**Product: small pneumatic semi-rotary actuator**

**Who needs it and why**
- Machine builders need a compact drive that turns grippers, flaps, diverters and turn-over stations through a quarter turn.
- We sell it from our automation catalogue as a ready unit, with adjustable end positions and speed control fitted.
- Mid-priced: cost matters, but a drive that stops a line costs the user more.

**Volume**
- 8,000 a year.

**Performance**
- Swing of 90 degrees. Each end can be set inward to any angle and then trimmed finely, without opening the air side.
- Catalogue (theoretical) torque of 2 N m at 6 bar and 2.7 N m at 8 bar.
- 3 full cycles a second with a load inertia of 9 kg cm². Up to 100 kg cm² at reduced speed.
- Speed set separately for each direction.
- Shaft load of 30 N across, at the middle of the key, and 25 N along the axis.
- With the air vented, the shaft can be turned by hand for setting up.

**Supply and surroundings**
- Filtered compressed air, 2.5 to 8 bar.
- Indoors, 0 to 60 °C, behind the machine's guard.

**Must fit**
- Load hubs with an 8 mm bore and a keyway for a 2 x 2 mm parallel key to DIN 6885.
- Mounting plates with a 22 mm centring hole and three M4 screws, equally spaced on a 44 mm circle.
- M5 air ports, with fittings supplied for 4 mm tube.

**Size and mass, complete**
- At most 90 mm long, shaft included.
- Within a 75 mm circle about the shaft, air fittings excepted. Those stay within 60 mm of the shaft's axis.
- At most 420 g.

---

**1. What reaches the shaft**

- Air torque is 2.7 N m at 8 bar, in both directions.
- Three cycles a second means a mean speed of 540 degrees a second, or 9.4 rad/s. The small load then carries ½ × 0.0009 × 9.4² = 0.04 J into its stop.
- I make 0.04 J the limit for every load. The 100 kg cm² load must therefore be throttled to 2.8 rad/s, about 160 degrees a second.
- I allow 160 N at a stop 23 mm from the axis. Shaft, lever and stops must pass 160 × 0.023 = 3.7 N m.

**2. A vane instead of a rack and pinion**

A rack on a 6 mm pitch radius needs 2 / 0.006 = 333 N, so a piston of about 27 mm at 6 bar. It would fit, and round pistons seal more easily. But it adds a cut rack, a pinion, tooth play at the load and a cylinder across the shaft. A single vane drives the shaft directly, in a chamber that lies between the bearings. I accept its harder sealing.

**3. Bore 36 mm, hub 17 mm, length 26.6 mm**

- Torque is pressure × length × (bore² − hub²) / 8: 0.6 × 26.6 × (36² − 17²) / 8 = 2.01 N m at 6 bar.
- A 32 mm bore would need a chamber 36.4 mm long. That makes the drive 89 mm long, with only 1 mm left of the 90.
- A 40 mm bore shortens the chamber, but the taller blade sees (11.5 / 9.5)² = 1.47 times the root bending per millimetre of length.

The blade is glass-filled PBT, moulded onto flats on the shaft. At 8 bar it carries 0.8 × 26.6 × 9.5 = 202 N. On a root 4.1 mm thick and 22.9 mm long that is 15 MPa nominal. A 1.4 mm root radius limits the peak, which I estimate at 23 MPa against a fatigue limit near 25 MPa at 60 °C. This is the tightest margin in the plastic: 8% between two estimates does not prove the root, so fatigue data at 60 °C must confirm it or the blade must thicken.

**4. Sealing a chamber with corners**

- A fixed divider separates the two ports. Its 16 mm outer radius leaves a 2 mm channel to the bore, through which air reaches the vane.
- Vane and divider carry moulded polyurethane seals. Their thin lips are bent only 0.2 mm by the bore, and the air presses them on. A solid squeezed seal would cost torque at 2.5 bar.
- A shaft seal in each end wall has a second, axial lip on the hub's end, which closes the corner there.
- The chamber splits in the middle. Each half opens by 0.3 mm over 3 mm to lead the seals in, and a crown on the seals fills that opening.

**5. Bearings that carry the air's side push**

The air pushes the rotor sideways as well as round. In mid-swing at 8 bar this is 0.8 × 26.6 × (17 + 9.5) = 564 N, or about 280 N on each bearing. The user's 30 N adds 30 × 52.4 / 38.8 = 41 N at the front. A stop impact adds 160 × 53.1 / 38.8 = 219 N at the rear, so that bearing sees up to 0.5 kN.

Two 688 ball bearings, 8 x 16 x 5, have a static rating of roughly 0.6 kN. They keep the housing small, but the rear one has little in hand. The 315 N peak in section 7 would put 0.7 kN on it and call for a larger bearing.

The shaft's shoulders stand 33.7 mm apart between bearing faces 33.8 mm apart. With four faces each held to ±0.02 mm, some play remains and the housing screws cannot clamp the bearings.

**6. Two cast halves, bored from the joint**

At 8,000 a year die casting pays for its tools, where bar stock would be mostly chips. In each half, chamber, seal seat, bearing seat and shoulder step down outward from the joint (36, 17, 16, 13.5 mm), so one set-up turns them all. Cored pockets keep the walls even.

Air parts the halves with 0.8 × π/4 × 39.5² = 980 N, or 245 N on each of four M4 screws. Two dowels align the bores.

**7. End positions set outside the air**

Screws through the housing against the vane would need seals. They would act at about 12.5 mm, with 216 N, and send every impact through the plastic blade. Instead, a steel lever on the rear shaft end meets two stops at 23 mm, with 2.7 / 0.023 = 117 N.

- **Coarse setting:** each stop slides in a T-slot round a ring. An M4 screw draws a shoe up under both rails. At about 3 kN and friction of 0.15 on two faces it holds 2 × 0.15 × 3,000 × 0.018 = 16 N m, against 3.7.
- **Fine setting:** an M5 screw in each block moves the end by 2.0 degrees a turn. A thin nut locks it.
- **Impact:** a polyurethane buffer stands 1.3 mm proud. With force rising evenly to 160 N, 0.04 J needs 2 × 0.04 / 160 = 0.5 mm of squeeze. This leaves out the air's push. With the full 117 N behind the lever the peak is 117 + √(117² + 160²) = 315 N, which fails. Back-pressure from the throttles lowers that by an amount still to be worked out and tested; if it stays above 160 N, the stops need shock absorbers.
- **Full swing:** bumpers on the vane seal meet the divider too.

The shoes enter through a notch, where a stop cannot be clamped. The ring therefore fits in three positions, 120 degrees apart.

**8. Air and speed**

Two bought banjo elbows, M5 to 4 mm tube, let air in freely and throttle it on the way out, one for each direction. Their bodies swivel, so the tubes can leave either way. There is no brake, so the vented shaft turns by hand. The drive has no cables.

**9. How the pieces are made**

- **Housing halves:** A380, die-cast with draft, turned, drilled, tapped and painted.
- **Shaft:** 42CrMo4 bar, bought hardened and tempered, then turned, milled, ground and nickel-plated. No heat treatment can bend it afterwards.
- **Vane and divider:** PBT-GF30, injection-moulded. Holes and grooves key their overmoulded TPU seals.
- **Lever and stop blocks:** metal injection moulding. Their heads, pegs and counterbores would take many milling set-ups. The lever is 42CrMo4, the blocks are stainless 316.
- **Stop ring:** 6061-T6, turned from tube, milled and anodised.
- **Clamp shoes:** 42CrMo4, stamped, tapped and hardened.
- **Stop screws:** cold-headed, with rolled threads.
- **Buffers:** moulded TPU.
- **Bought:** bearings, shaft seals, O-ring, dowels, pins, key, screws, nuts and valves.

**10. Assembly and service**

1. Mould the vane onto the shaft and its seal onto the vane. Mould the divider's seal round the divider.
2. Press a bearing and a shaft seal into each half. Put dowels and O-ring into the front one.
3. Lay the divider on the greased hub from the side and slide both into the front half. Add the two divider pins.
4. Close with the rear half and tighten crosswise.
5. Press in the key and screw on the ring.
6. Build each stop aside with its clamp screw slack, enter it at the notch, slide it round and clamp it.
7. Fit the lever with its end screw and set screw, then the valves.

Stops, buffers and valves can be changed with the chamber closed. Shaft, vane and vane seal are replaced as one piece.

**11. Check against the brief**

- **Torque:** met as a theoretical rating, 2.01 and 2.68 N m, which rounds to 2.7. Seal friction takes an estimated 0.3 N m at 6 bar, so about 1.7 is usable.
- **Swing and setting:** 90 degrees, met. Some settings need the ring refitted to move its notch.
- **3 cycles a second, both inertias:** to be tested, once the stop force is worked out. The 0.04 J limit relies on the user's throttle setting and on the load arriving at no more than its mean speed.
- **Separate speeds:** met.
- **Shaft loads:** to be tested, with the rear bearing at 8 bar as the weak spot.
- **2.5 to 8 bar, 0 to 60 °C:** to be tested, above all low-pressure starting and the blade root when hot.
- **Turning by hand:** met; the seals resist with less than the 0.15 N m estimated at 2.5 bar, and the throttles slow the air that is pushed out.
- **Hub, plate, ports and tube:** met, with an 8 mm shaft end, 2 x 2 mm key, 22 mm collar, three M4 on 44 mm, M5 ports and 4 mm elbows.
- **Length:** 79 mm of 90, met.
- **Circle:** 68 mm over the stop screws, 69 with the buffers backed flush, of 75, met. The valves reach 50 mm of 60 from the axis, met.
- **Mass:** 365 g of 420, met as an estimate.
- **Guarding:** lever and stops are open and can pinch, so the drive depends on the machine's guard.
- **Mid price at 8,000 a year:** not costed; pieces, tools and assembly must be priced before release.
- **Not stopping a line:** life is not shown and needs an endurance run.

design.py (build123d, millimetres) builds the pieces and their assembly, and ends with product, the parts list, where each made piece names the folder of its shop programs. Its other words: bodies: what moves as one, the first standing still; joins: how the copies of a body hold; joints: a tree, each at 0 in the pose drawn; stops: copies that meet at the end of a range; order: each copy with the way it comes from, and how far; show: about six seconds of the product at work; stands: false if it is held, hung or bolted down; mounted: what a wall, door or bench holds; yearly: how many are made in a year; spec: the ratings, loads, sizes and flows of such a product; drives: what moves each axis; tools: tool points with their payload; tolerances: datums, sizes and fits that matter, by piece. Part 1 of 2:

FILE: design.py
"""Pneumatic semi-rotary vane drive, size 16, 90 degrees, with stop kit and two throttle valves.

Pieces on the axis are built with Z along the shaft, from the housing joint to the rear,
and X toward the port pad. Angles run from X toward Y.
"""
from math import asin, atan2, cos, degrees, hypot, radians, sin, sqrt, tan

from build123d import *


# Ratings
SWING = 90
POSE = -30
RATED_BAR, MOST_BAR = 6, 8
CYCLES_HZ = 3
RADIAL_N, AXIAL_N, STOP_N = 30, 25, 160
# The throttles are set so that the load meets its stop with 0.04 J at most: 9 kg cm2 may run at
# the full 540 degrees a second, and the greatest inertia, 100 kg cm2, at 160.

# Housing halves
HOUSING_D, BARREL_L, HALF_L = 56, 19.3, 22
BARREL_ROUND, SEAM_CHAMFER, CHAMFER = 0.6, 0.25, 0.3
PAD_R, PAD_W, PAD_ROUND, PAD_STEP, PAD_CHAMFER = 28.7, 25.5, 0.4, 0.2, 0.4
CAST_DRAFT, CORE_DRAFT, CORE_ROUND, ROOT_ROUND = 1, 3, 0.8, 0.5
COLLAR_D, COLLAR_PLAY = 22, 0.04                    # centring collars, f8
FRONT_TOP, REAR_TOP = 24, 25.5                      # their ends; the rear one also centres the stop ring
LUG_ANGLES = (0, 120, 240)                          # the pad is the first of three lugs
MOUNT_PCD, MOUNT_LUG_W, MOUNT_DEPTH = 44, 9, 8      # three M4 mounting threads
RING_PCD, RING_LUG_W, RING_TAP_DEPTH = 36, 7, 5     # three M3 threads for the stop ring
DOWEL_D, DOWEL_L, DOWEL_ANGLES = 3, 10, (90, 270)   # on the screws' circle
DOWEL_PRESS, DOWEL_PLAY = 0.02, 0.03                # tight in the front half, free in the rear
DOWEL_DEPTH, DOWEL_DRILL, DOWEL_DRILL_DEPTH = 6, 2.8, 6.8
POCKET_R, POCKET_W = 23.2, 3.8                      # cored pockets in the joint face: from, to, depth
FRONT_POCKETS = ((-31, -1, 10), (59, 78, 12), (102, 121, 10), (149, 211, 12), (239, 258, 10), (282, 301, 12))
REAR_POCKETS = ((-30, 0, 12), (60, 78, 12), (102, 120, 12), (150, 210, 12), (240, 258, 12), (282, 300, 12))
RELIEF_Y, RELIEF_FROM, RELIEF_TO, RELIEF_W, RELIEF_FLOOR = 6.4, 12.8, 21.5, 5.4, 15.5    # cored pockets in the pad's end
WELL_D, WELL_FLOOR, PORT_WELL_FLOOR = 4.6, 15.3, 9.5                                   # cored wells in the end face
FRONT_WELLS = [(POCKET_R, a) for a in (42, 96, 140, 220, 264, 318)] + [(15.5, a) for a in LUG_ANGLES[1:]]
REAR_WELLS = [(POCKET_R, a) for a in DOWEL_ANGLES]
SCREW_PCD, SCREW_ANGLES = 46.5, (45, 135, 225, 315)                # four M4 housing screws
SCREW_L, SCREW_SEAT, SCREW_TAP_DEPTH = 25, 14.5, 11.7
ORING_D, ORING_CORD, GROOVE_W, GROOVE_DEPTH = 38.5, 1, 1.5, 0.8    # joint seal
PORT_Z, PORT_ANGLE, PORT_SEAT_R, PORT_SEAT_D = 5, 16, 28.2, 8.4    # M5 x 0.8 ports with a flat seat
PORT_DEPTH, PASSAGE_D = 5.3, 2.5

# Chamber and bearings
BORE_D, CHAMBER_L, HUB_D = 36, 26.6, 17
MOUTH_LEAD, CORNER_R = (0.3, 3), 1.5                # lead-in of each half and the chamber's corner; the seals follow both
END_PLAY = 0.3                                      # at each end of the divider
HUB_L = 26.1                                        # its ends stay on the shaft seals' axial lips through the rotor's end play
SEAL_D, SEAL_W = 17, 3                              # shaft seal 11 x 17 x 3
SEAT_DEPTH, SEAT_LEAD = 3.3, (0.15, 0.5)            # its seat, to DIN 3760, ends under the hub's edge
BEARING_D, BEARING_W, BEARING_Z = 16, 5, 16.9       # ball bearing 688, shielded, clearance C3
BEARING_PRESS = 0.015                               # seats N7; the journals are h5, a push fit
LIP_D = 13.5                                        # shoulder behind the outer ring
SHOULDER_PLAY = 0.1                                 # end play of the shaft's shoulders between the bearings
SEAT_TOLERANCE = 0.02                               # plus or minus, on each bearing seat's depth and each of those shoulders

# Shaft
SHAFT_D, SHAFT_TIP, SHAFT_CHAMFER = 8, -40.5, 0.5
SHAFT_PLAY = 0.02                                   # the ends are g7 once plated
MIDDLE_D, SEAL_LEAD = 11, (0.85, 1.7)               # seal lands and their lead-in to DIN 3760
UNDERCUT_D, UNDERCUT_W = 7.6, 0.9
FLATS_AF, FLATS_L = 9, 18                           # drive the vane
SQUARE_AF, SQUARE_L, SHAFT_END, END_TAP_DEPTH = 6, 5.5, 32.5, 7.5  # rear end, tapped M3
SQUARE_ROOT_R = 1                                   # the square's flats run out in a radius, clear of the lever
KEY_W, KEY_L, KEY_Z, KEYSEAT_DEPTH = 2, 12, -33, 1.2               # parallel key DIN 6885 A 2 x 2 x 12
KEY_PRESS = 0.02                                    # the keyseat is P9

# Vane, divider and their seals, which are 90 Shore A and greased. Only thin lips rub; the air presses them on.
MOULD_DRAFT, DIVIDER_DRAFT, MOULD_ROUND = 0.5, 0.8, 0.6
BLADE_R, BLADE_L, BLADE_T, BLADE_DRAFT = 16.3, 23.2, 4.4, 3
BLADE_ROOT_R = 1.4                                  # the blade thickens toward the hub and runs into it in this radius
ANCHOR_D, ANCHOR_R, ANCHOR_PITCH = 2.5, 12.5, 10    # holes that key the seal to the blade
JACKET_T, JACKET_PLAY, LIPS_T = 5.4, 0.25, 9.4      # between its lips the jacket clears the walls
LIP_W, LIP_ROOT = 0.6, 0.8                          # thickness at tip and root
BORE_BEND, LIP_BEND = 0.2, 0.3                      # how far the bore bends a lip, and how far end walls, hub and shaft do
BUMPER_T, BUMPER_SIZE = 12, (4, 15)
DIVIDER_IN_R, WING_R = 8.8, 16                      # air passes outside the wings
BAY_R, BAY_W = 10.8, 9.4                            # room for the lips on the hub
WING_POCKET_W, WING_POCKET, WING_FLOOR = 4, (43, 53), 2
PIN_D, PIN_L, PIN_R, PIN_ANGLES = 4, 32, 12.4, (80, 280)           # hold the divider
PIN_PLAY, PIN_HOLE_D, PIN_HOLE_DEPTH = 0.03, 4.1, 2.9              # the pins lie captive between blind holes
WEB_W, WEB_L, WEB_GROOVE_W = 3.2, 22, 1.5           # the divider's seal is moulded round this web
FRAME_W, FRAME_FROM, FRAME_TO, FRAME_LIPS_T = 2.6, 9.4, 17.2, 6.4
BEAD_W, BEAD_TOP = 1.6, 1.0                         # the frame's bead on each end wall, which stands still

# Stop kit. It is sold open: the machine's guard keeps fingers from between lever and stops.
RING_D, RING_T, RING_CHAMFER = 55, 7, 0.5
NOTCH_W, NOTCH_DEPTH = 9.5, 3
SLOT_W, TRACK_W, TRACK_H, RING_FLOOR = 7, 11, 3.5, 2               # T-slot for the stops, on the ring screws' circle
RING_SINK_D = 6.8                                   # the ring screws lie under the slot's floor
LEVER_Z, LEVER_HUB_D, LEVER_HUB_T, LEVER_W = 28, 19, 6, 5.4
ARM_Z, ARM_T, ARM_ROUND, SQUARE_PLAY = 1.5, 3.4, 2, 0.1
SET_SCREW_Z, SET_SCREW_L = 2.5, 6                   # an M3 set screw takes up the square's play
HEAD_L, HEAD_TO, HEAD_ROUND, HEAD_EDGE = 6, 8.2, 2.4, 0.7
BLOCK_IN, BLOCK_OUT, BLOCK_FLANK, BLOCK_W, BLOCK_H = 10.5, 29.2, 4, 9, 9.5
BLOCK_CROWN_R, BLOCK_ROUND, TAIL_ROUND = 12, 0.6, 1.5
STOP_R, STOP_Z, STOP_SINK_D = 23, 4.7, 7
BUFFER_BORE, BUFFER_BORE_DEPTH = 5.2, 3             # room for the buffer to swell
TONGUE_H, TONGUE_PLAY = 1.2, 0.08                   # the block's tongue runs between both rails
PEG_D, PEG_H, PEG_AT, PEG_PLAY = 2.6, 2.3, (-2, 4.5), 0.3          # keys the shoe to its block; from the clamp screw, outward and across
CLAMP_SEAT, CLAMP_L = 5.5, 10                       # M4 clamp screw, tightened to 2.5 N m; the clamp holds 16 N m
SHOE_W, SHOE_T, SHOE_ROUND, SHOE_PLAY = 9, 3, 1.5, 0.25            # the shoes go in through the notch
HOLLOW_ANGLE, KEYWAY_FLARE, KEYWAY_ROUND = 10, 30, 0.5             # the shoe's inner end, and its notch for the peg
STOP_D, STOP_L, STOP_LEAD, STOP_SOCKET, STOP_SOCKET_DEPTH = 5, 16, 0.5, 2.5, 3
BUFFER_D, BUFFER_H, BUFFER_EDGE, STEM_D, STEM_L = 4.5, 4, 0.15, 2.5, 3
STEM_PRESS, RIB_PRESS, RIB_D, RIBS = 0.06, 0.3, 0.6, 6             # ribs hold the buffer's stem
RING_SCREW_L, LEVER_SCREW_L = 6, 8

# Throttle valve, M5 to 4 mm tube, from the port's seat
VALVE_D, VALVE_H, VALVE_THREAD_L, VALVE_STEM_D, VALVE_BORE = 7.6, 22, 4, 5.4, 2
GASKET_T, GASKET_SQUEEZE = 0.6, 0.12
BANJO_TOP, HEX_AF, HEX_H, CROWN_D = 17.5, 6.5, 3, 6
NEEDLE_D, NEEDLE_L, NEEDLE_TOP = 4, 6, 21.3
ELBOW_Z, NECK_D, BARREL_FROM, BARREL_TO, SLEEVE_D, SLEEVE_TO = 12.3, 6.6, 8, 17.6, 6.2, 19
TUBE_D, COLLET_D, COLLET_FROM, BUTTON_FROM, BUTTON_TO = 4, 5.2, 14.5, 19.8, 21.3
ELBOW_TURNS = (0, 3)            # the banjos swivel on their screws

# ISO metric threads: pitch, tap drill, clearance hole, counterbore; socket heads: diameter, key
PITCH = {3: 0.5, 4: 0.7, 5: 0.8}
TAP_DRILL = {3: 2.5, 4: 3.3, 5: 4.2}
CLEAR = {3: 3.4, 4: 4.3}
COUNTERBORE = {4: 7.4}
CAP_HEAD = {4: (7, 3)}
SUNK_HEAD_D = 6.72              # ISO 10642 M3
DRILL_POINT = 118

# Sizes that follow
WALL_Z = CHAMBER_L / 2
SHOULDER_Z = BEARING_Z - SHOULDER_PLAY / 2
RING_TOP = HALF_L + RING_T
RAIL_T = RING_T - RING_FLOOR - TRACK_H
CLAMP_R = RING_PCD / 2
CLAMP_ANGLE = degrees(asin((BLOCK_FLANK + BLOCK_W / 2) / CLAMP_R))
TAIL = (BLOCK_IN + TAIL_ROUND, BLOCK_FLANK + BLOCK_W - TAIL_ROUND)
TAIL_ANGLE = degrees(atan2(TAIL[1], TAIL[0]) + asin(TAIL_ROUND / hypot(*TAIL)))    # from the lever's rest to a block's hindmost corner
STOP_TIP = LEVER_W / 2 + BUFFER_H
NM_PER_BAR = 0.1 * CHAMBER_L * (BORE_D**2 - HUB_D**2) / 8 / 1000

FROM_BASE = (Align.CENTER, Align.CENTER, Align.MIN)
FROM_TOP = (Align.CENTER, Align.CENTER, Align.MAX)


def slope(angle):
    return tan(radians(angle))


def polar(r, angle):
    return r * cos(radians(angle)), r * sin(radians(angle))


def on_circle(d, angles):
    return [polar(d / 2, a) for a in angles]


def point_length(d):
    """How far a drill's point stands ahead of its full diameter."""
    return d / 2 / slope(DRILL_POINT / 2)


def drill_depth(m, thread_depth):
    """How deep the tap drill's full diameter goes under a blind thread."""
    return thread_depth + 1.6 * PITCH[m]


def turned(*points):
    """The solid of revolution about Z of an outline of (radius, z) corners."""
    with BuildPart(mode=Mode.PRIVATE) as solid:
        with BuildSketch(Plane.XZ):
            Polygon(*points, align=None)
        revolve(axis=Axis.Z)
    return solid.part


def drilled_hole(d, depth):
    """A blind hole that ends in the drill's point, down from z = 0."""
    return turned((0, 0), (0, -depth - point_length(d)), (d / 2, -depth), (d / 2, 0))


def tapped_hole(m, depth):
    """A blind thread over its tap drill, down from z = 0."""
    return turned((0, 0), (0, -depth), (m / 2, -depth), (m / 2, 0)) + drilled_hole(TAP_DRILL[m], drill_depth(m, depth))


def lead_in(d):
    return turned((0, 0), (0, -d / 2 - CHAMFER), (d / 2 + CHAMFER, 0))


def dowel_hole(d):
    """Reamed to d over a smaller drilling, down from z = 0."""
    return turned((0, 0), (0, -DOWEL_DEPTH), (d / 2, -DOWEL_DEPTH), (d / 2, 0)) + drilled_hole(DOWEL_DRILL, DOWEL_DRILL_DEPTH) + lead_in(d)


def cored_hole(d, depth):
    """A cast hole with draft and a rounded bottom, down from z = 0."""
    pin = turned((0, 0), (0, -depth), (d / 2 - depth * slope(CORE_DRAFT), -depth), (d / 2, 0))
    return pin.fillet(CORE_ROUND, pin.edges().group_by(Axis.Z)[0])


JOINT_FACE = Plane(origin=(0, 0, 0), x_dir=(1, 0, 0), z_dir=(0, 0, -1))
PORT_SEAT = Plane(origin=(*polar(PORT_SEAT_R, PORT_ANGLE), PORT_Z), x_dir=(*polar(1, PORT_ANGLE + 90), 0), z_dir=(*polar(1, PORT_ANGLE), 0))


def housing_body(lug_pcd, lug_w, pockets, wells, step=0):
    """The outer shape of a half with its cored pockets: barrel, port pad and lugs."""
    def pad_r(z):
        return PAD_R - z * slope(CAST_DRAFT)

    with BuildPart(mode=Mode.PRIVATE) as body:
        # port pad, which runs on over the end face and round the bearing
        with BuildSketch():
            SlotCenterPoint((PAD_R / 2, 0), (PAD_R, 0), PAD_W)
        extrude(amount=HALF_L, taper=CAST_DRAFT)
        crease = [(pad_r(BARREL_L), BARREL_L), (pad_r(BARREL_L) - step, BARREL_L + 2 * step)] if step else []
        add(turned((0, 0), (PAD_R, 0), *crease, (pad_r(HALF_L) - step, HALF_L), (0, HALF_L)), mode=Mode.INTERSECT)
        fillet([e for e in body.edges() if e.center().X > PAD_R / 2 and e.bounding_box().size.Z > 0.1], PAD_ROUND)
        # barrel
        with BuildSketch(Plane.XZ) as barrel:
            Polygon((0, 0), (HOUSING_D / 2, 0), (HOUSING_D / 2 - BARREL_L * slope(CAST_DRAFT), BARREL_L), (0, BARREL_L), align=None)
            fillet(barrel.vertices().group_by(Axis.Y)[-1].sort_by(Axis.X)[-1], BARREL_ROUND)
        revolve(axis=Axis.Z)
        # the two lower lugs
        for angle in LUG_ANGLES[1:]:
            with BuildSketch(Plane.XY.offset(BARREL_L)):
                SlotCenterPoint(polar(lug_pcd * 3 / 8, angle), polar(lug_pcd / 2, angle), lug_w)
            extrude(amount=HALF_L - BARREL_L, taper=CORE_DRAFT)
        fillet([e for e in body.edges().filter_by_position(Axis.Z, BARREL_L - 0.01, BARREL_L + 0.01) if (e.center() - Vector(0, 0, BARREL_L)).length < HOUSING_D / 2 - 1.2], ROOT_ROUND)
        # pockets that keep the walls even
        for start, end, depth in pockets:
            with BuildSketch():
                SlotArc(CenterArc((0, 0), POCKET_R, start, end - start, mode=Mode.PRIVATE), POCKET_W)
            pocket = extrude(amount=depth, taper=CORE_DRAFT, dir=(0, 0, 1), mode=Mode.PRIVATE)
            add(pocket.fillet(CORE_ROUND, pocket.edges().group_by(Axis.Z)[-1]), mode=Mode.SUBTRACT)
        for side in (1, -1):
            with BuildSketch(JOINT_FACE.offset(-HALF_L)):
                SlotCenterPoint(((RELIEF_FROM + RELIEF_TO) / 2, side * RELIEF_Y), (RELIEF_TO, side * RELIEF_Y), RELIEF_W)
            pocket = extrude(amount=HALF_L - RELIEF_FLOOR, taper=CORE_DRAFT, mode=Mode.PRIVATE)
            add(pocket.fillet(CORE_ROUND, pocket.edges().group_by(Axis.Z)[0]), mode=Mode.SUBTRACT)
        with Locations((RELIEF_TO, RELIEF_Y, RELIEF_FLOOR + CORE_ROUND)):
            add(cored_hole(WELL_D - 0.2, RELIEF_FLOOR + CORE_ROUND - PORT_WELL_FLOOR), mode=Mode.SUBTRACT)
        with Locations(Plane.XY.offset(HALF_L)), Locations(*[polar(*well) for well in wells]):
            add(cored_hole(WELL_D, HALF_L - WELL_FLOOR), mode=Mode.SUBTRACT)
    return body.part


def front_body():
    return housing_body(MOUNT_PCD, MOUNT_LUG_W, FRONT_POCKETS, FRONT_WELLS, PAD_STEP)


def rear_body():
    return housing_body(RING_PCD, RING_LUG_W, REAR_POCKETS, REAR_WELLS)


def housing_bore(top):
    """Lead-in, chamber, seal seat, bearing seat and shoulder, as (radius, z) from the joint face outward.
    The third point is the chamber's corner, which is rounded."""
    bore, seal = BORE_D / 2, SEAL_D / 2
    seal_z, seat_z, seat_r = WALL_Z + SEAT_DEPTH, BEARING_Z + BEARING_W, (BEARING_D - BEARING_PRESS) / 2
    return [(bore + MOUTH_LEAD[0], 0), (bore, MOUTH_LEAD[1]), (bore, WALL_Z),
            (seal + SEAT_LEAD[0], WALL_Z), (seal, WALL_Z + SEAT_LEAD[1]), (seal, seal_z),
            (seat_r + CHAMFER / 2, seal_z), (seat_r, seal_z + CHAMFER), (seat_r, seat_z),
            (LIP_D / 2, seat_z), (LIP_D / 2, top)]


def seam_wedge(r):
    return turned((r - SEAM_CHAMFER, 0), (r + SEAM_CHAMFER, 0), (r + SEAM_CHAMFER, 2 * SEAM_CHAMFER))


def housing_half(body, top, step=0):
    """What is machined alike in both halves; top is the collar's end."""
    collar_r, rim_r = (COLLAR_D - COLLAR_PLAY) / 2, PAD_R - HALF_L * slope(CAST_DRAFT) - step
    with BuildPart(mode=Mode.PRIVATE) as half:
        add(body)
        add(turned((0, HALF_L), (collar_r, HALF_L), (collar_r, top - CHAMFER), (collar_r - CHAMFER, top), (0, top)))
        add(turned((rim_r - PAD_CHAMFER, HALF_L), (rim_r + PAD_CHAMFER, HALF_L - 2 * PAD_CHAMFER), (rim_r + PAD_CHAMFER, HALF_L)), mode=Mode.SUBTRACT)
        # the chamfer that makes the seam
        add(seam_wedge(PAD_R), mode=Mode.SUBTRACT)
        add(seam_wedge(HOUSING_D / 2).cut(Solid.make_box(PAD_R, PAD_W, 1, Plane((0, -PAD_W / 2, 0)))), mode=Mode.SUBTRACT)
        with BuildSketch(Plane.XZ) as bore:
            Polygon((0, 0), *housing_bore(top), (0, top), align=None)
            fillet(bore.vertices().sort_by_distance((BORE_D / 2, WALL_Z))[0], CORNER_R)
        revolve(axis=Axis.Z, mode=Mode.SUBTRACT)
        # holes for the divider's pins
        with Locations(JOINT_FACE.offset(-WALL_Z)), Locations(*on_circle(2 * PIN_R, PIN_ANGLES)):
            add(drilled_hole(PIN_HOLE_D, PIN_HOLE_DEPTH) + lead_in(PIN_HOLE_D), mode=Mode.SUBTRACT)
        # air port
        with Locations(PORT_SEAT):
            Cylinder(PORT_SEAT_D / 2, 2, align=FROM_BASE, mode=Mode.SUBTRACT)
            add(tapped_hole(5, PORT_DEPTH), mode=Mode.SUBTRACT)
            Cylinder(PASSAGE_D / 2, PORT_SEAT_R - WING_R, align=FROM_TOP, mode=Mode.SUBTRACT)
    return half.part


def make_front_housing():
    with BuildPart() as front:
        add(housing_half(front_body(), FRONT_TOP, PAD_STEP))
        with Locations(JOINT_FACE):
            with Locations(*on_circle(SCREW_PCD, SCREW_ANGLES)):
                add(tapped_hole(4, SCREW_TAP_DEPTH), mode=Mode.SUBTRACT)
            with Locations(*on_circle(SCREW_PCD, DOWEL_ANGLES)):
                add(dowel_hole(DOWEL_D - DOWEL_PRESS), mode=Mode.SUBTRACT)
        with BuildSketch():
            Circle((ORING_D + ORING_CORD + GROOVE_W) / 2)
            Circle((ORING_D + ORING_CORD - GROOVE_W) / 2, mode=Mode.SUBTRACT)
        extrude(amount=GROOVE_DEPTH, mode=Mode.SUBTRACT)
        with Locations(Plane.XY.offset(HALF_L)), Locations(*on_circle(MOUNT_PCD, LUG_ANGLES)):
            add(tapped_hole(4, MOUNT_DEPTH), mode=Mode.SUBTRACT)
    return front.part


def make_rear_housing():
    with BuildPart() as rear:
        add(housing_half(rear_body(), REAR_TOP))
        with Locations(Plane.XY.offset(BARREL_L)), Locations(*on_circle(SCREW_PCD, SCREW_ANGLES)):
            CounterBoreHole(CLEAR[4] / 2, COUNTERBORE[4] / 2, BARREL_L - SCREW_SEAT)
        with Locations(JOINT_FACE), Locations(*on_circle(SCREW_PCD, DOWEL_ANGLES)):
            add(dowel_hole(DOWEL_D + DOWEL_PLAY), mode=Mode.SUBTRACT)
        with Locations(Plane.XY.offset(HALF_L)), Locations(*on_circle(RING_PCD, LUG_ANGLES)):
            add(tapped_hole(3, RING_TAP_DEPTH), mode=Mode.SUBTRACT)
    return rear.part


def shaft_side(end):
    """Outline of the shaft from its middle to one end, as (radius, distance)."""
    land, journal, stub = MIDDLE_D / 2, SHAFT_D / 2, (SHAFT_D - SHAFT_PLAY) / 2
    shoulder, seat_end = SHOULDER_Z, BEARING_Z + BEARING_W
    return [(land, shoulder - SEAL_LEAD[1]), (land - SEAL_LEAD[0], shoulder), (UNDERCUT_D / 2, shoulder),
            (UNDERCUT_D / 2, shoulder + UNDERCUT_W), (journal, shoulder + UNDERCUT_W), (journal, seat_end),
            (stub, seat_end), (stub, end - SHAFT_CHAMFER), (stub - SHAFT_CHAMFER, end), (0, end)]


def make_shaft():
    """From bar that is sold hardened and tempered, at about 30 HRC."""
    with BuildPart() as shaft:
        add(turned(*[(r, -z) for r, z in reversed(shaft_side(-SHAFT_TIP))], *shaft_side(SHAFT_END)))
        with Locations((FLATS_AF, 0), (-FLATS_AF, 0)):
            Box(FLATS_AF, MIDDLE_D, FLATS_L, mode=Mode.SUBTRACT)
        with BuildSketch(Plane.XZ), Locations((SQUARE_AF / 2, SHAFT_END - SQUARE_L)):
            RectangleRounded(SHAFT_D, 2 * SQUARE_L, SQUARE_ROOT_R, align=Align.MIN)
        flat = extrude(amount=SHAFT_D, both=True, mode=Mode.PRIVATE)
        with PolarLocations(0, 4):
            add(flat, mode=Mode.SUBTRACT)
        with Locations((0, 0, SHAFT_END)):
            add(tapped_hole(3, END_TAP_DEPTH), mode=Mode.SUBTRACT)
        with BuildSketch(KEYSEAT):
            SlotOverall(KEY_L, KEY_W - KEY_PRESS)
        extrude(amount=KEY_W, mode=Mode.SUBTRACT)
    return shaft.part


KEYSEAT = Plane(origin=(SHAFT_D / 2 - KEYSEAT_DEPTH, 0, KEY_Z), x_dir=(0, 0, 1), z_dir=(1, 0, 0))


def vane_body():
    """Hub and blade; the blade points along X. The hub's ends are sealing faces out to their edges, and pass no seal on the way in."""
    with BuildPart(mode=Mode.PRIVATE) as body:
        with BuildSketch(Plane.YZ):
            Rectangle(2 * HUB_D, HUB_L)
        extrude(amount=HUB_D, both=True, taper=MOULD_DRAFT)
        Cylinder(HUB_D / 2, HUB_L, mode=Mode.INTERSECT)
        with BuildSketch(Plane.YZ.offset(MIDDLE_D / 2)):
            RectangleRounded(BLADE_T, BLADE_L, BLADE_T / 4)
        extrude(amount=BLADE_R - MIDDLE_D / 2, taper=BLADE_DRAFT)
        fillet(body.edges(Select.NEW), BLADE_ROOT_R)
    return body.part


def make_vane():
    """Glass-filled polyester, moulded round the shaft's flats."""
    with BuildPart() as vane:
        add(vane_body())
        with BuildSketch(Plane.XZ), Locations((ANCHOR_R, 0)), GridLocations(0, ANCHOR_PITCH, 1, 2):
            Circle(ANCHOR_D / 2)
        extrude(amount=BLADE_T, both=True, mode=Mode.SUBTRACT)
        add(make_shaft(), mode=Mode.SUBTRACT)
    return vane.part


def seal_outline(tip, end, corner):
    """The chamber's section for a seal, from the axis out to tip and along it to both ends, with a crown that fills the lead-ins."""
    rise, run = MOUTH_LEAD
    with BuildSketch(mode=Mode.PRIVATE) as outline:
        Polygon((0, -end), (tip, -end), (tip, -run), (tip + rise, 0), (tip, run), (tip, end), (0, end), align=None)
        fillet(outline.vertices().filter_by(lambda v: v.X > 1 and abs(v.Y) > run + 1), corner)
    return outline.sketch


def lip_tip(lips_t):
    """How far out two lips reach that stand lips_t apart in the bore."""
    return sqrt((BORE_D / 2 + BORE_BEND) ** 2 - (lips_t / 2) ** 2)


def make_vane_seal():
    """Polyurethane jacket, moulded over the blade and drawn free: a lip and a bumper on each side."""
    tip, lip_z, jacket_z, corner = lip_tip(LIPS_T), WALL_Z + LIP_BEND, WALL_Z - JACKET_PLAY, CORNER_R + BORE_BEND
    with BuildPart() as seal:
        for y, end in ((-LIPS_T / 2, lip_z), (-JACKET_T / 2, jacket_z), (JACKET_T / 2, jacket_z), (LIPS_T / 2, lip_z)):
            with BuildSketch(Plane.XZ.offset(y)):
                add(seal_outline(tip, end, corner))
        loft(ruled=True)
        for face in (Plane.XZ, Plane.XZ.rotated((180, 0, 0))):
            # the air presses the lip outward from this recess
            for y, end, wall in ((JACKET_T / 2, jacket_z, LIP_ROOT), (LIPS_T / 2, lip_z, LIP_W)):
                with BuildSketch(face.offset(y)):
                    add(seal_outline(tip - wall, end - wall, corner - wall))
            loft(ruled=True, mode=Mode.SUBTRACT)
            with BuildSketch(face.offset(JACKET_T / 2)), Locations((ANCHOR_R, 0)):
                SlotOverall(BUMPER_SIZE[1], BUMPER_SIZE[0], rotation=90)
            extrude(amount=(BUMPER_T - JACKET_T) / 2, taper=10)
        Cylinder(HUB_D / 2, 2 * CHAMBER_L, mode=Mode.SUBTRACT)
        add(make_vane(), mode=Mode.SUBTRACT)
    return seal.part


def divider_body():
    """Parts the two ports; the ends of its wings stop the vane. It goes onto the hub from the side."""
    half_l, middle = WALL_Z - END_PLAY, (BAY_R + WING_R) / 2
    lean = half_l * slope(DIVIDER_DRAFT)
    with BuildPart(mode=Mode.PRIVATE) as divider:
        add(turned((DIVIDER_IN_R, 0), (WING_R, 0), (WING_R - lean, half_l), (DIVIDER_IN_R + lean, half_l)))
        # the vane's room, and the bay for the lips on the hub
        with BuildSketch():
            Polygon((0, 0), polar(BORE_D, 180 - SWING / 2), polar(BORE_D, 180 + SWING / 2), align=None)
        extrude(amount=half_l, mode=Mode.SUBTRACT)
        for angle, length, width in ((180 - SWING / 2, BORE_D, BUMPER_T), (180 + SWING / 2, BORE_D, BUMPER_T), (0, BAY_R, BAY_W)):
            with BuildSketch():
                Rectangle(length, width, rotation=angle, align=(Align.MIN, Align.CENTER))
            extrude(amount=half_l, taper=-DIVIDER_DRAFT, mode=Mode.SUBTRACT)
        fillet([e for e in divider.edges() if e.bounding_box().size.Z > 1 and abs(e.center().Y) > 1], MOULD_ROUND)
        start, end = WING_POCKET
        for side in (1, -1):
            with BuildSketch(JOINT_FACE.offset(-half_l)):
                SlotArc(CenterArc((0, 0), PIN_R, side * start, side * (end - start), mode=Mode.PRIVATE), WING_POCKET_W)
            pocket = extrude(amount=half_l - WING_FLOOR / 2, dir=(0, 0, -1), taper=DIVIDER_DRAFT, mode=Mode.PRIVATE)
            add(pocket.fillet(MOULD_ROUND, pocket.edges().group_by(Axis.Z)[0]), mode=Mode.SUBTRACT)
        # groove that keys the seal, all round the web
        with BuildSketch(), Locations((middle, 0)):
            Rectangle(HUB_D, WEB_GROOVE_W)
        groove = extrude(amount=half_l, taper=-DIVIDER_DRAFT, mode=Mode.PRIVATE)
        with BuildSketch(), Locations((middle, 0)):
            Rectangle(WEB_W, BAY_W)
        web = extrude(amount=WEB_L / 2, taper=DIVIDER_DRAFT, mode=Mode.PRIVATE)
        add(groove - web, mode=Mode.SUBTRACT)
        mirror(about=Plane.XY)
    return divider.part


def make_divider():
    with BuildPart() as divider:
        add(divider_body())
        with Locations(Plane.XY.offset(WALL_Z - END_PLAY)), Locations(*on_circle(2 * PIN_R, PIN_ANGLES)):
            CounterSinkHole((PIN_D + PIN_PLAY) / 2, PIN_D / 2 + CHAMFER, counter_sink_angle=90)
    return divider.part


def frame_section(bore_tip):
    """Corners of the divider's seal across the axis: a stem that forks into two lips at each end."""
    stem, y = FRAME_W / 2, FRAME_LIPS_T / 2
    hub_tip, crown = sqrt((HUB_D / 2 - LIP_BEND) ** 2 - y**2), bore_tip + MOUTH_LEAD[0]
    hub_root, bore_root = (fork + (tip - fork) * stem / y for fork, tip in ((FRAME_FROM, hub_tip), (FRAME_TO, crown)))
    across = hypot(1, (FRAME_FROM - hub_tip) / y)
    side = [(hub_tip, y), (hub_tip + LIP_W * across, y), (hub_root + LIP_ROOT * across, stem),
            (bore_root - LIP_ROOT, stem), (bore_tip - LIP_W, y), (crown, y)]
    return [(FRAME_FROM, 0), *[(x, -y) for x, y in side], (FRAME_TO, 0), *reversed(side)]


def make_divider_seal():
    """Polyurethane frame, moulded round the divider's web and drawn free: two lips on the hub, two in the bore, a bead on each end wall."""
    end, half_l, bore_tip = WALL_Z + LIP_BEND, WALL_Z - END_PLAY, lip_tip(FRAME_LIPS_T)
    with BuildPart() as seal:
        with BuildSketch():
            Polygon(*frame_section(bore_tip), align=None)
        extrude(amount=CHAMBER_L, both=True)
        with BuildSketch(Plane.XZ):
            add(seal_outline(bore_tip, end, CORNER_R + BORE_BEND))
        extrude(amount=FRAME_LIPS_T, both=True, mode=Mode.INTERSECT)
        # between the forks the ends are cut back to a bead
        with BuildSketch(Plane.YZ.offset(FRAME_FROM + LIP_ROOT)):
            Polygon((BEAD_TOP / 2, end), (BEAD_W / 2, half_l), (FRAME_W, half_l), (FRAME_W, end), align=None)
            mirror(about=Plane.YZ)
            mirror(about=Plane.XZ)
        extrude(amount=FRAME_TO - FRAME_FROM - 2 * LIP_ROOT, mode=Mode.SUBTRACT)
        add(divider_body(), mode=Mode.SUBTRACT)
    return seal.part


def make_stop_ring():
    """Any of its three screws may stand at the pad, so that the notch need not lie where a stop is wanted."""
    r, bore = RING_D / 2, COLLAR_D / 2
    with BuildPart() as ring:
        add(turned((bore + CHAMFER, 0), (bore, CHAMFER), (bore, RING_T - CHAMFER), (bore + CHAMFER, RING_T),
                   (r - RING_CHAMFER, RING_T), (r, RING_T - RING_CHAMFER), (r, CHAMFER), (r - CHAMFER, 0)))
        # T-slot
        wall = [(TRACK_W / 2, RING_FLOOR), (TRACK_W / 2, RING_T - RAIL_T), (SLOT_W / 2, RING_T - RAIL_T), (SLOT_W / 2, RING_T - CHAMFER), (SLOT_W / 2 + CHAMFER, RING_T)]
        add(turned(*[(CLAMP_R + x, z) for x, z in wall], *[(CLAMP_R - x, z) for x, z in reversed(wall)]), mode=Mode.SUBTRACT)
        # the notch runs through both rails
        with Locations((0, 0, RING_T)):
            Box(RING_D, NOTCH_W, NOTCH_DEPTH, align=(Align.MIN, Align.CENTER, Align.MAX), mode=Mode.SUBTRACT)
        hole = CLEAR[3] / 2
        with Locations(*on_circle(RING_PCD, LUG_ANGLES)):
            add(turned((0, 0), (hole, 0), (hole, RING_FLOOR - RING_SINK_D / 2 + hole), (RING_SINK_D / 2, RING_FLOOR), (0, RING_FLOOR)), mode=Mode.SUBTRACT)
    return ring.part


def lever_body():
    """The lever before its thread; the arm points along X, and runs up into the head that strikes the buffers."""
    r, head_in, head_out = LEVER_HUB_D / 2, STOP_R - HEAD_L / 2, STOP_R + HEAD_L / 2
    with BuildPart(mode=Mode.PRIVATE) as lever:
        with BuildSketch(Plane.XY.offset(ARM_Z)) as plan:
            Circle(r)
            Rectangle(head_out, LEVER_W, align=(Align.MIN, Align.CENTER))
            fillet(plan.vertices().filter_by(lambda v: 0 < v.X < r and v.Y != 0), ARM_ROUND)
            fillet(plan.vertices().group_by(Axis.X)[-1], HEAD_EDGE)
        extrude(amount=HEAD_TO, taper=MOULD_DRAFT)
        with BuildSketch(Plane.XZ) as side:
            corners = [(head_out + CHAMFER, HEAD_TO, HEAD_ROUND), (head_in, HEAD_TO, HEAD_ROUND / 2),
                       (head_in - CHAMFER, ARM_Z + ARM_T, ARM_ROUND), (r + ARM_ROUND, LEVER_HUB_T, ARM_ROUND)]
            Polygon((-2 * r, 0), (head_out + CHAMFER, 0), *[corner[:2] for corner in corners], (-2 * r, LEVER_HUB_T), align=None)
            for x, z, radius in corners:
                fillet(side.vertices().sort_by_distance((x, z))[0], radius)
        extrude(amount=LEVER_HUB_D, both=True, mode=Mode.INTERSECT)
        upper = lever.edges().filter_by(lambda e: e.bounding_box().min.Z > ARM_Z + 1)
        fillet(upper.filter_by(lambda e: abs(e.center().Y) > 1 or not 0 < e.center().X < head_out - 1), CHAMFER)
        # the hub runs on below the arm
        add(turned((0, 0), (r - ARM_Z * slope(MOULD_DRAFT), 0), (r, ARM_Z), (0, ARM_Z)))
        # socket for the square
        with BuildSketch():
            RectangleRounded(SQUARE_AF + SQUARE_PLAY, SQUARE_AF + SQUARE_PLAY, CHAMFER)
        extrude(amount=SHAFT_END - LEVER_Z, mode=Mode.SUBTRACT)
        chamfer(lever.faces().sort_by(Axis.Z)[0].inner_wires()[0].edges(), CHAMFER)
        Hole(CLEAR[3] / 2)
    return lever.part


SET_SCREW = Plane(origin=(-SQUARE_AF / 2, 0, SET_SCREW_Z), x_dir=(0, 1, 0), z_dir=(-1, 0, 0))


def make_stop_lever():
    """Hardened and tempered."""
    with BuildPart() as lever:
        add(lever_body())
        with Locations(SET_SCREW):
            Cylinder(3 / 2, LEVER_HUB_D / 2, align=FROM_BASE, mode=Mode.SUBTRACT)
    return lever.part


def block_body():
    """A stop block before its thread. The origin lies on the drive's axis, in the ring's rear face; the lever comes to rest along X."""
    with BuildPart(mode=Mode.PRIVATE) as block:
        with BuildSketch(Plane.XY.offset(STOP_Z)), Locations((BLOCK_IN, BLOCK_FLANK)):
            RectangleRounded(BLOCK_OUT, BLOCK_W, TAIL_ROUND, align=Align.MIN)
        extrude(amount=STOP_Z + TONGUE_H, taper=MOULD_DRAFT)
        mirror(about=Plane.XY.offset(STOP_Z))
        split(bisect_by=Plane.XY.offset(BLOCK_H), keep=Keep.BOTTOM)
        # crowned outer end
        with BuildSketch(Plane.XZ), Locations((BLOCK_OUT - BLOCK_CROWN_R, STOP_Z)):
            Circle(BLOCK_CROWN_R)
        extrude(amount=-BLOCK_OUT, mode=Mode.INTERSECT)
        fillet([e for e in block.edges().filter_by(GeomType.ELLIPSE) if e.center().X > STOP_R], BLOCK_ROUND)
        fillet(block.edges().group_by(Axis.Z)[-1], BLOCK_ROUND / 2)
        # the block stands on both rails, with its tongue between them
        with BuildSketch():
            Circle(RING_D)
            Circle(CLAMP_R + SLOT_W / 2 - TONGUE_PLAY, mode=Mode.SUBTRACT)
            Circle(CLAMP_R - SLOT_W / 2 + TONGUE_PLAY)
        extrude(amount=-TONGUE_H, mode=Mode.SUBTRACT)
        with Locations(Rot(0, 0, CLAMP_ANGLE) * Pos(CLAMP_R, 0)):
            with Locations((*PEG_AT, -TONGUE_H)):
                r = PEG_D / 2
                add(turned((0, 0), (0, -PEG_H), (r - CHAMFER, -PEG_H), (r - PEG_H * slope(MOULD_DRAFT), CHAMFER - PEG_H), (r, 0)))
            with Locations((0, 0, BLOCK_H)):
                CounterBoreHole(CLEAR[4] / 2, COUNTERBORE[4] / 2, BLOCK_H - CLAMP_SEAT)
    return block.part


def make_right_stop_block():
    with BuildPart() as block:
        add(block_body())
        with Locations(Plane(origin=(STOP_R, BLOCK_FLANK, STOP_Z), z_dir=(0, -1, 0))):
            CounterSinkHole(STOP_D / 2, STOP_SINK_D / 2, counter_sink_angle=90)
            add(drilled_hole(BUFFER_BORE, BUFFER_BORE_DEPTH), mode=Mode.SUBTRACT)
    return block.part


def make_left_stop_block():
    with BuildPart() as block:
        add(mirror(make_right_stop_block(), about=Plane.XZ, mode=Mode.PRIVATE))
    return block.part


def shoe_outline():
    """The shoe's corners about its thread, each with its radius; X points outward. Its inner end is hollowed to the track."""
    toe = sqrt((CLAMP_R + TRACK_W / 2 - SHOE_PLAY - SHOE_ROUND) ** 2 - (SHOE_W / 2 - SHOE_ROUND) ** 2) + SHOE_ROUND - CLAMP_R
    hollow_r = CLAMP_R - TRACK_W / 2 + SHOE_PLAY
    hollow = hollow_r / cos(radians(HOLLOW_ANGLE)) - CLAMP_R
    heel = hollow - SHOE_W / 2 * slope(HOLLOW_ANGLE)
    x, y, r = PEG_AT[0], SHOE_W / 2, (PEG_D + PEG_PLAY) / 2
    apex = PEG_AT[1] - r / sin(radians(KEYWAY_FLARE))
    mouth = (y - apex) * slope(KEYWAY_FLARE)
    return [(heel, -y, SHOE_ROUND), (toe, -y, SHOE_ROUND), (toe, y, SHOE_ROUND),
            (x + mouth, y, KEYWAY_ROUND), (x, apex, r), (x - mouth, y, KEYWAY_ROUND), (heel, y, SHOE_ROUND), (hollow, 0, hollow_r)]


def make_clamp_shoe():
    """A hardened slot nut, drawn up under both rails. The block's peg stands in its notch; for the left stop it is turned over."""
    corners = shoe_outline()
    with BuildPart() as shoe:
        with BuildSketch() as plan:
            Polygon(*[corner[:2] for corner in corners], align=None)
            for x, y, radius in corners:
                fillet(plan.vertices().sort_by_distance((x, y))[0], radius)
            Circle(4 / 2, mode=Mode.SUBTRACT)
        extrude(amount=SHOE_T)
    return shoe.part


def make_stop_screw():
    """M5, with the buffer's seat in its tip at z = 0 and a hexagon socket in its tail."""
    r, lead = STOP_D / 2, STOP_LEAD
    with BuildPart() as screw:
        add(turned((0, STEM_L), (STEM_D / 2, STEM_L), (STEM_D / 2, 0), (r - lead, 0), (r, lead), (r, STOP_L - lead), (r - lead, STOP_L), (0, STOP_L)))
        with BuildSketch(Plane.XY.offset(STOP_L)):
            RegularPolygon(STOP_SOCKET / 2, 6, major_radius=False)
        extrude(amount=-STOP_SOCKET_DEPTH, mode=Mode.SUBTRACT)
    return screw.part


def make_buffer():
    """Polyurethane, 55 Shore D, drawn free. Pressed in, the ribbed stem lengthens and fills its seat, so that the whole face bears."""
    core, crest, length = (STEM_D + STEM_PRESS) / 2, (STEM_D + RIB_PRESS) / 2, 0.9 * STEM_L
    r = BUFFER_D / 2 - BUFFER_H * slope(MOULD_DRAFT)
    with BuildPart() as buffer:
        with BuildSketch():
            Circle(core)
            with PolarLocations(crest - RIB_D / 2, RIBS):
                Circle(RIB_D / 2)
        extrude(amount=length)
        add(turned((0, 0), (BUFFER_D / 2, 0), (BUFFER_D / 2, length - 2), (core - CHAMFER, length), (0, length)), mode=Mode.INTERSECT)
        add(turned((0, -BUFFER_H), (r - BUFFER_EDGE, -BUFFER_H), (r, BUFFER_EDGE - BUFFER_H), (BUFFER_D / 2, 0), (0, 0)))
    return buffer.part


# Bought parts

def make_shaft_seal():
    """Nitrile, 70 Shore A, drawn free: a thin lip on the shaft, and a second that closes the corner at the hub's edge."""
    bore, out, hub, tip = MIDDLE_D / 2, SEAL_D / 2 + SEAT_LEAD[0], HUB_D / 2, -END_PLAY - LIP_BEND
    front, floor, back = SEAT_DEPTH - SEAL_W, SEAT_DEPTH - 1.2, SEAT_DEPTH
    with BuildPart() as seal:
        add(turned((bore - LIP_BEND, front + 0.5), (bore + 0.1, front), (bore + 0.4, front), (bore + 0.9, floor), (hub - 0.7, floor),
                   (hub - 0.4, tip), (hub, tip), (out, 0), (out, back - 0.7), (hub - 0.1, back), (bore + 0.15, back), (bore + 0.15, floor)))
    return seal.part


def bearing_ring(bore, outside):
    with BuildPart() as ring:
        with BuildSketch():
            Circle(outside / 2)
            Circle(bore / 2, mode=Mode.SUBTRACT)
        extrude(amount=BEARING_W)
        chamfer(ring.edges().filter_by(GeomType.CIRCLE).filter_by(lambda e: round(2 * e.radius, 1) in (SHAFT_D, BEARING_D)), 0.2)
    return ring.part


def make_bearing_inner_ring():
    return bearing_ring(SHAFT_D, 10.6)


def make_bearing_outer_ring():
    return bearing_ring(11, BEARING_D)


def make_joint_seal():
    with BuildPart() as ring:
        Torus((ORING_D + ORING_CORD) / 2, ORING_CORD / 2)
    return ring.part


def make_key():
    with BuildPart() as key:
        with BuildSketch():
            SlotOverall(KEY_L, KEY_W)
        extrude(amount=KEY_W)
        chamfer(key.edges().filter_by(Plane.XY), 0.2)
    return key.part


def dowel(d, length):
    with BuildPart() as pin:
        Cylinder(d / 2, length, align=FROM_BASE)
        chamfer(pin.edges().filter_by(GeomType.CIRCLE), d / 10)
    return pin.part


def make_centring_dowel():
    return dowel(DOWEL_D, DOWEL_L)


def make_divider_pin():
    return dowel(PIN_D, PIN_L)


def socket_screw(m, length, head, key):
    """head: its outline as (radius, z), from the bearing face up."""
    top, lead = head[-1][1], 0.12 * m
    with BuildPart() as screw:
        add(turned((0, -length), (m / 2 - lead, -length), (m / 2, lead - length), (m / 2, 0), *head, (0, top)))
        with BuildSketch(Plane.XY.offset(top)):
            RegularPolygon(key / 2, 6, major_radius=False)
        extrude(amount=-0.55 * top, mode=Mode.SUBTRACT)
    return screw.part


def cap_screw(m, length):
    d, key = CAP_HEAD[m]
    return socket_screw(m, length, [(d / 2, 0), (d / 2, 0.9 * m), (d / 2 - 0.1 * m, m)], key)


def make_housing_screw():
    return cap_screw(4, SCREW_L)


def make_ring_screw():
    """Countersunk, down from z = 0."""
    with BuildPart() as screw:
        add(turned((0, -RING_SCREW_L), (1.2, -RING_SCREW_L), (1.5, 0.3 - RING_SCREW_L), (1.5, 1.5 - SUNK_HEAD_D / 2), (SUNK_HEAD_D / 2, 0), (0, 0)))
        with BuildSketch():
            RegularPolygon(2 / 2, 6, major_radius=False)
        extrude(amount=-1.3, mode=Mode.SUBTRACT)
    return screw.part


def make_clamp_screw():
    return cap_screw(4, CLAMP_L)


def make_lever_screw():
    return socket_screw(3, LEVER_SCREW_L, [(2.85, 0), (2.85, 0.3), (2.5, 0.8), (1.9, 1.3), (1.2, 1.65)], 2)


def make_set_screw():
    """M3 with a flat point, down from z = 0."""
    with BuildPart() as screw:
        add(turned((0, -SET_SCREW_L), (1, -SET_SCREW_L), (1.5, 0.5 - SET_SCREW_L), (1.5, -CHAMFER), (1.5 - CHAMFER, 0), (0, 0)))
        with BuildSketch():
            RegularPolygon(1.5 / 2, 6, major_radius=False)
        extrude(amount=-2, mode=Mode.SUBTRACT)
    return screw.part


def hexagon(af, z, height):
    """A hexagon with turned-off corners."""
    with BuildPart(mode=Mode.PRIVATE) as prism:
        with BuildSketch(Plane.XY.offset(z)):
            RegularPolygon(af / 2, 6, major_radius=False)
        extrude(amount=height)
        add(turned((0, z), (0.48 * af, z), (0.6 * af, z + 0.07 * af), (0.6 * af, z + height - 0.07 * af), (0.48 * af, z + height), (0, z + height)), mode=Mode.INTERSECT)
    return prism.part


def make_lock_nut():
    with BuildPart() as nut:
        add(hexagon(8, 0, 2.5))
        Hole(STOP_D / 2)
    return nut.part


def make_valve_gasket():
    with BuildPart() as gasket:
        with Locations((0, 0, -GASKET_SQUEEZE)):
            Cylinder(VALVE_D / 2 - 0.2, GASKET_T + GASKET_SQUEEZE, align=FROM_BASE)
        Hole(5 / 2)
    return gasket.part


def make_valve_screw():
    """The hollow screw, M5 x 0.8."""
    seat, stem = NEEDLE_TOP - NEEDLE_L, VALVE_STEM_D / 2
    with BuildPart() as screw:
        add(turned((0, -VALVE_THREAD_L), (2.1, -VALVE_THREAD_L), (2.5, 0.4 - VALVE_THREAD_L), (2.5, GASKET_T), (VALVE_D / 2 - 0.1, GASKET_T),
                   (VALVE_D / 2 - 0.1, 2 * GASKET_T), (stem, 2 * GASKET_T), (stem, BANJO_TOP), (CROWN_D / 2, BANJO_TOP),
                   (CROWN_D / 2, VALVE_H - CHAMFER), (CROWN_D / 2 - CHAMFER, VALVE_H), (0, VALVE_H)))
        add(hexagon(HEX_AF, BANJO_TOP, HEX_H))
        with Locations((0, 0, VALVE_H)):
            CounterBoreHole(VALVE_BORE / 2, NEEDLE_D / 2, VALVE_H - seat)
        with BuildSketch(Plane.YZ), Locations((0, ELBOW_Z)):
            Circle(VALVE_BORE / 2)
        extrude(amount=VALVE_D, mode=Mode.SUBTRACT)
    return screw.part


ELBOW = Plane(origin=(0, 0, ELBOW_Z), x_dir=(0, 1, 0), z_dir=(1, 0, 0))


def collet_barb():
    """Keeps the release ring in its socket."""
    return [(COLLET_D / 2, COLLET_FROM), (COLLET_D / 2 + 0.4, COLLET_FROM + 1), (COLLET_D / 2, COLLET_FROM + 1)]


def make_valve_body():
    """The banjo, with a push-in socket for 4 mm tube along X."""
    r = VALVE_D / 2
    with BuildPart() as body:
        with Locations((0, 0, 2 * GASKET_T)):
            Cylinder(r, BANJO_TOP - 2 * GASKET_T, align=FROM_BASE)
        fillet(body.edges().group_by(Axis.Z)[-1], 0.5)
        with Locations(ELBOW):
            add(turned((0, 0), (NECK_D / 2, 0), (NECK_D / 2, BARREL_FROM - 0.7), (r, BARREL_FROM), (r, BARREL_TO - 0.7), (r - 0.5, BARREL_TO),
                       (SLEEVE_D / 2, BARREL_TO), (SLEEVE_D / 2, SLEEVE_TO), (0, SLEEVE_TO)))
            add(turned((0, 0), (VALVE_BORE / 2, 0), (VALVE_BORE / 2, NECK_D), (TUBE_D / 2, NECK_D), (TUBE_D / 2, COLLET_FROM),
                       *collet_barb(), (COLLET_D / 2, SLEEVE_TO), (0, SLEEVE_TO)), mode=Mode.SUBTRACT)
        Hole(VALVE_STEM_D / 2)
    return body.part


def make_valve_needle():
    seat = NEEDLE_TOP - NEEDLE_L
    with BuildPart() as needle:
        add(turned((0, ELBOW_Z + 0.5), (0.2, ELBOW_Z + 0.5), (VALVE_BORE / 2 - 0.1, seat), (NEEDLE_D / 2, seat),
                   (NEEDLE_D / 2, NEEDLE_TOP - CHAMFER), (NEEDLE_D / 2 - CHAMFER, NEEDLE_TOP), (0, NEEDLE_TOP)))
        with BuildSketch(Plane.XY.offset(NEEDLE_TOP)):
            SlotOverall(NEEDLE_D - 0.8, 0.9)
        extrude(amount=-1.2, mode=Mode.SUBTRACT)
    return needle.part


def make_release_ring():
    with BuildPart() as ring:
        with Locations(ELBOW):
            add(turned((TUBE_D / 2, COLLET_FROM), *collet_barb(), (COLLET_D / 2, BUTTON_FROM), (VALVE_D / 2, BUTTON_FROM),
                       (VALVE_D / 2, BUTTON_TO), (TUBE_D / 2 + 0.5, BUTTON_TO), (TUBE_D / 2, BUTTON_TO - 0.5)))
        fillet(ring.edges().filter_by(GeomType.CIRCLE).group_by(SortBy.RADIUS)[-1], 0.4)
    return ring.part


# Places
AXIS_Z = HOUSING_D / 2
REAR = Plane(origin=(0, 0, AXIS_Z), x_dir=(0, 0, 1), z_dir=(1, 0, 0)).location
FRONT = REAR * Rot(180, 0, 0)
HALVES = (FRONT, REAR)
ROTOR = REAR * Rot(0, 0, POSE)
VALVES = [half * PORT_SEAT.location * Rot(0, 0, -turn) for half, turn in zip(HALVES, ELBOW_TURNS)]
SIDES = (-1, 1)                 # left and right stop
BLOCKS = [REAR * Pos(0, 0, RING_TOP) * Rot(0, 0, side * SWING / 2) for side in SIDES]
CLAMPS = [block * Rot(0, 0, side * CLAMP_ANGLE) * Pos(CLAMP_R, 0) for block, side in zip(BLOCKS, SIDES)]
STOPS = [block * Pos(STOP_R, 0, STOP_Z) * Rot(-90 * side, 0, 0) for block, side in zip(BLOCKS, SIDES)]


def at(place, *point):
    return [round(v, 3) for v in (place * Pos(*point)).position]


def way(place, *vector):
    return [round(v, 4) for v in (place * Pos(*vector)).position - place.position]

if __name__ == "__main__":
    inner_ring, outer_ring, shaft_seal = make_bearing_inner_ring(), make_bearing_outer_ring(), make_shaft_seal()
    centring_dowel, divider_pin = make_centring_dowel(), make_divider_pin()
    housing_screw, ring_screw, clamp_screw = make_housing_screw(), make_ring_screw(), make_clamp_screw()
    shoe, stop_screw, buffer, lock_nut = make_clamp_shoe(), make_stop_screw(), make_buffer(), make_lock_nut()
    gasket, valve_screw, valve_body = make_valve_gasket(), make_valve_screw(), make_valve_body()
    needle, release_ring = make_valve_needle(), make_release_ring()
    assembly = Compound(children=[
        FRONT * make_front_housing(),  # Front housing-1
        REAR * make_rear_housing(),  # Rear housing-1
        *[half * Pos(0, 0, BEARING_Z) * outer_ring for half in HALVES],  # Bearing outer ring
        *[half * Pos(0, 0, BEARING_Z) * inner_ring for half in HALVES],  # Bearing inner ring
        *[half * Pos(0, 0, WALL_Z) * shaft_seal for half in HALVES],  # Shaft seal
        FRONT * Pos(0, 0, GROOVE_DEPTH / 2) * make_joint_seal(),  # Joint seal-1
        *[REAR * Pos(*p, -DOWEL_L / 2) * centring_dowel for p in on_circle(SCREW_PCD, DOWEL_ANGLES)],  # Centring dowel
        *[REAR * Pos(*p, SCREW_SEAT) * housing_screw for p in on_circle(SCREW_PCD, SCREW_ANGLES)],  # Housing screw
        REAR * make_divider(),  # Divider-1
        REAR * make_divider_seal(),  # Divider seal-1
        *[REAR * Pos(*p, -PIN_L / 2) * divider_pin for p in on_circle(2 * PIN_R, PIN_ANGLES)],  # Divider pin
        ROTOR * make_shaft(),  # Shaft-1
        ROTOR * Rot(0, 0, 180) * make_vane(),  # Vane-1
        ROTOR * Rot(0, 0, 180) * make_vane_seal(),  # Vane seal-1
        ROTOR * KEYSEAT.location * make_key(),  # Key-1
        REAR * Pos(0, 0, HALF_L) * make_stop_ring(),  # Stop ring-1
        *[REAR * Pos(*p, HALF_L + RING_FLOOR - (RING_SINK_D - SUNK_HEAD_D) / 2) * ring_screw for p in on_circle(RING_PCD, LUG_ANGLES)],  # Ring screw
        ROTOR * Pos(0, 0, LEVER_Z) * make_stop_lever(),  # Stop lever-1
        ROTOR * Pos(0, 0, LEVER_Z + LEVER_HUB_T) * make_lever_screw(),  # Lever screw-1
        ROTOR * Pos(0, 0, LEVER_Z) * SET_SCREW.offset(SET_SCREW_L).location * make_set_screw(),  # Set screw-1
        BLOCKS[0] * make_left_stop_block(),  # Left stop block-1
        BLOCKS[1] * make_right_stop_block(),  # Right stop block-1
        *[place * Pos(0, 0, -RAIL_T - SHOE_T / 2) * Rot(90 - 90 * side, 0, 0) * Pos(0, 0, -SHOE_T / 2) * shoe for place, side in zip(CLAMPS, SIDES)],  # Clamp shoe
        *[place * Pos(0, 0, CLAMP_SEAT) * clamp_screw for place in CLAMPS],  # Clamp screw
        *[place * Pos(0, 0, STOP_TIP) * stop_screw for place in STOPS],  # Stop screw
        *[place * Pos(0, 0, STOP_TIP) * buffer for place in STOPS],  # Buffer
        *[place * Pos(0, 0, BLOCK_FLANK + BLOCK_W) * lock_nut for place in STOPS],  # Lock nut
        *[place * gasket for place in VALVES],  # Valve gasket
        *[place * valve_screw for place in VALVES],  # Valve screw
        *[place * valve_body for place in VALVES],  # Valve body
        *[place * needle for place in VALVES],  # Valve needle
        *[place * release_ring for place in VALVES],  # Release ring
    ])

VALVE = "one-way flow control valve, banjo elbow, M5 to 4 mm tube, exhaust air, 10 bar"
PAINT = "#a4a6a8 paint"
BACK, FORE = [1, 0, 0], [-1, 0, 0]
NEEDLE_THREAD = ([0, 0, NEEDLE_TOP - NEEDLE_L], [0, 0, NEEDLE_TOP])
ENDS = [-SWING / 2 - POSE, SWING / 2 - POSE]


def copies(name, count):
    return [f"{name}-{n + 1}" for n in range(count)]


def thread(male, m, start, end):
    return {"male": male, "d": m, "pitch": PITCH[m], "from": start, "to": end}


def block_thread(side):
    return thread(False, STOP_D, [STOP_R, side * (BLOCK_FLANK + BUFFER_BORE_DEPTH), STOP_Z], [STOP_R, side * (BLOCK_FLANK + BLOCK_W), STOP_Z])


def air_way(n):
    """From a valve's tube mouth to the gap in front of the divider's stop face."""
    side = SIDES[n]
    return {"of": "air", "bar": MOST_BAR, "in": at(VALVES[n], COLLET_FROM - 2, 0, ELBOW_Z),
            "out": at(REAR, *polar((WING_R + BORE_D / 2) / 2, side * 115), 0), "open": {"swivel": ENDS[1 - n]}, "bore": 1.5}


def stop_parts(n, block):
    return [block, *[f"{part}-{n}" for part in ("Clamp shoe", "Clamp screw", "Stop screw", "Buffer", "Lock nut")]]


def stop_setting(n, body):
    """Loosened, a stop slides round the slot: in until its buffer meets the lever at the other end, out until it meets the other block."""
    ends = sorted(round(SIDES[n - 1] * end, 1) for end in (-SWING, 360 - SWING - 2 * TAIL_ANGLE))
    return {"name": f"{body} setting", "type": "hinge", "on": "housing", "moves": body, "at": [0, 0, AXIS_Z], "axis": BACK, "range": ends,
            "after": {"swivel": ENDS[2 - n]}, "holds_by": [f"Clamp shoe-{n}", "Stop ring-1"]}


def stop_steps(n, block):
    """A stop is built aside with its clamp screw slack, set into the notch, slid round to its place and tightened."""
    side, along = SIDES[n - 1], way(STOPS[n - 1], 0, 0, 1)
    return [
        {"group": f"stop {n}", "steps": [
            {"put": [block]},
            {"put": [f"Stop screw-{n}"], "from": along, "travel": 25},
            {"put": [f"Buffer-{n}"], "from": [-v for v in along], "travel": 10},
            {"put": [f"Lock nut-{n}"], "from": along, "travel": 15},
            {"put": [f"Clamp shoe-{n}"], "from": FORE, "travel": 10},
            {"put": [f"Clamp screw-{n}"], "from": BACK, "travel": 20}]},
        {"put": [f"@stop {n}"], "turn": {"at": [0, 0, AXIS_Z], "axis": BACK, "angle": round(-side * (SWING / 2 + CLAMP_ANGLE), 2)}, "from": BACK, "travel": 20},
    ]


def half_steps(n, housing, inward):
    return [
        {"put": [housing]},
        {"put": [f"Bearing outer ring-{n}", f"Bearing inner ring-{n}"], "from": inward, "travel": 30},
        {"put": [f"Shaft seal-{n}"], "from": inward, "travel": 25},
    ]


# Supply: filtered air at 2.5 to 8 bar from a 5/2 valve outside, by two 4 mm tubes; there is no electric part.
product = {
    "name": "Pneumatic semi-rotary vane drive, size 16, 90 degrees, with stop kit",
    "yearly": 8000,
    "pieces": {
        "Front housing": {"folder": "front_housing", "material": "aluminium A380", "finish": PAINT},
        "Rear housing": {"folder": "rear_housing", "material": "aluminium A380", "finish": PAINT},
        "Shaft": {"folder": "shaft", "material": "alloy steel 42CrMo4", "finish": "nickel"},
        "Vane": {"folder": "vane", "material": "PBT-GF30", "finish": "black plastic"},
        "Vane seal": {"folder": "vane_seal", "material": "TPU", "finish": "#d9b65c plastic"},
        "Divider": {"folder": "divider", "material": "PBT-GF30", "finish": "dark grey plastic"},
        "Divider seal": {"folder": "divider_seal", "material": "TPU", "finish": "#d9b65c plastic"},
        "Stop ring": {"folder": "stop_ring", "material": "aluminium 6061-T6", "finish": "#c3c6c2 anodised aluminium"},
        "Stop lever": {"folder": "stop_lever", "material": "alloy steel 42CrMo4", "finish": "nickel",
                       "threads": [thread(False, 3, [-(SQUARE_AF + SQUARE_PLAY) / 2, 0, SET_SCREW_Z], [-LEVER_HUB_D / 2, 0, SET_SCREW_Z])]},
        "Left stop block": {"folder": "left_stop_block", "material": "stainless steel 316", "finish": "stainless steel", "threads": [block_thread(-1)]},
        "Right stop block": {"folder": "right_stop_block", "material": "stainless steel 316", "finish": "stainless steel", "threads": [block_thread(1)]},
        "Clamp shoe": {"folder": "clamp_shoe", "material": "alloy steel 42CrMo4", "finish": "zinc steel"},
        "Stop screw": {"folder": "stop_screw", "material": "bolt steel 23MnB4", "finish": "zinc steel",
                       "threads": [thread(True, STOP_D, [0, 0, 0], [0, 0, STOP_L])]},
        "Buffer": {"folder": "buffer", "material": "TPU", "finish": "black plastic"},
        "Bearing outer ring": {"bought": "BEARING 688"},
        "Bearing inner ring": {"bought": "BEARING 688"},
        "Shaft seal": {"bought": f"rotary shaft seal {MIDDLE_D} x {SEAL_D} x {SEAL_W} with an axial lip, NBR 70 on a steel ring, 10 bar",
                       "material": "rubber NBR", "finish": "black rubber", "grams": 1},
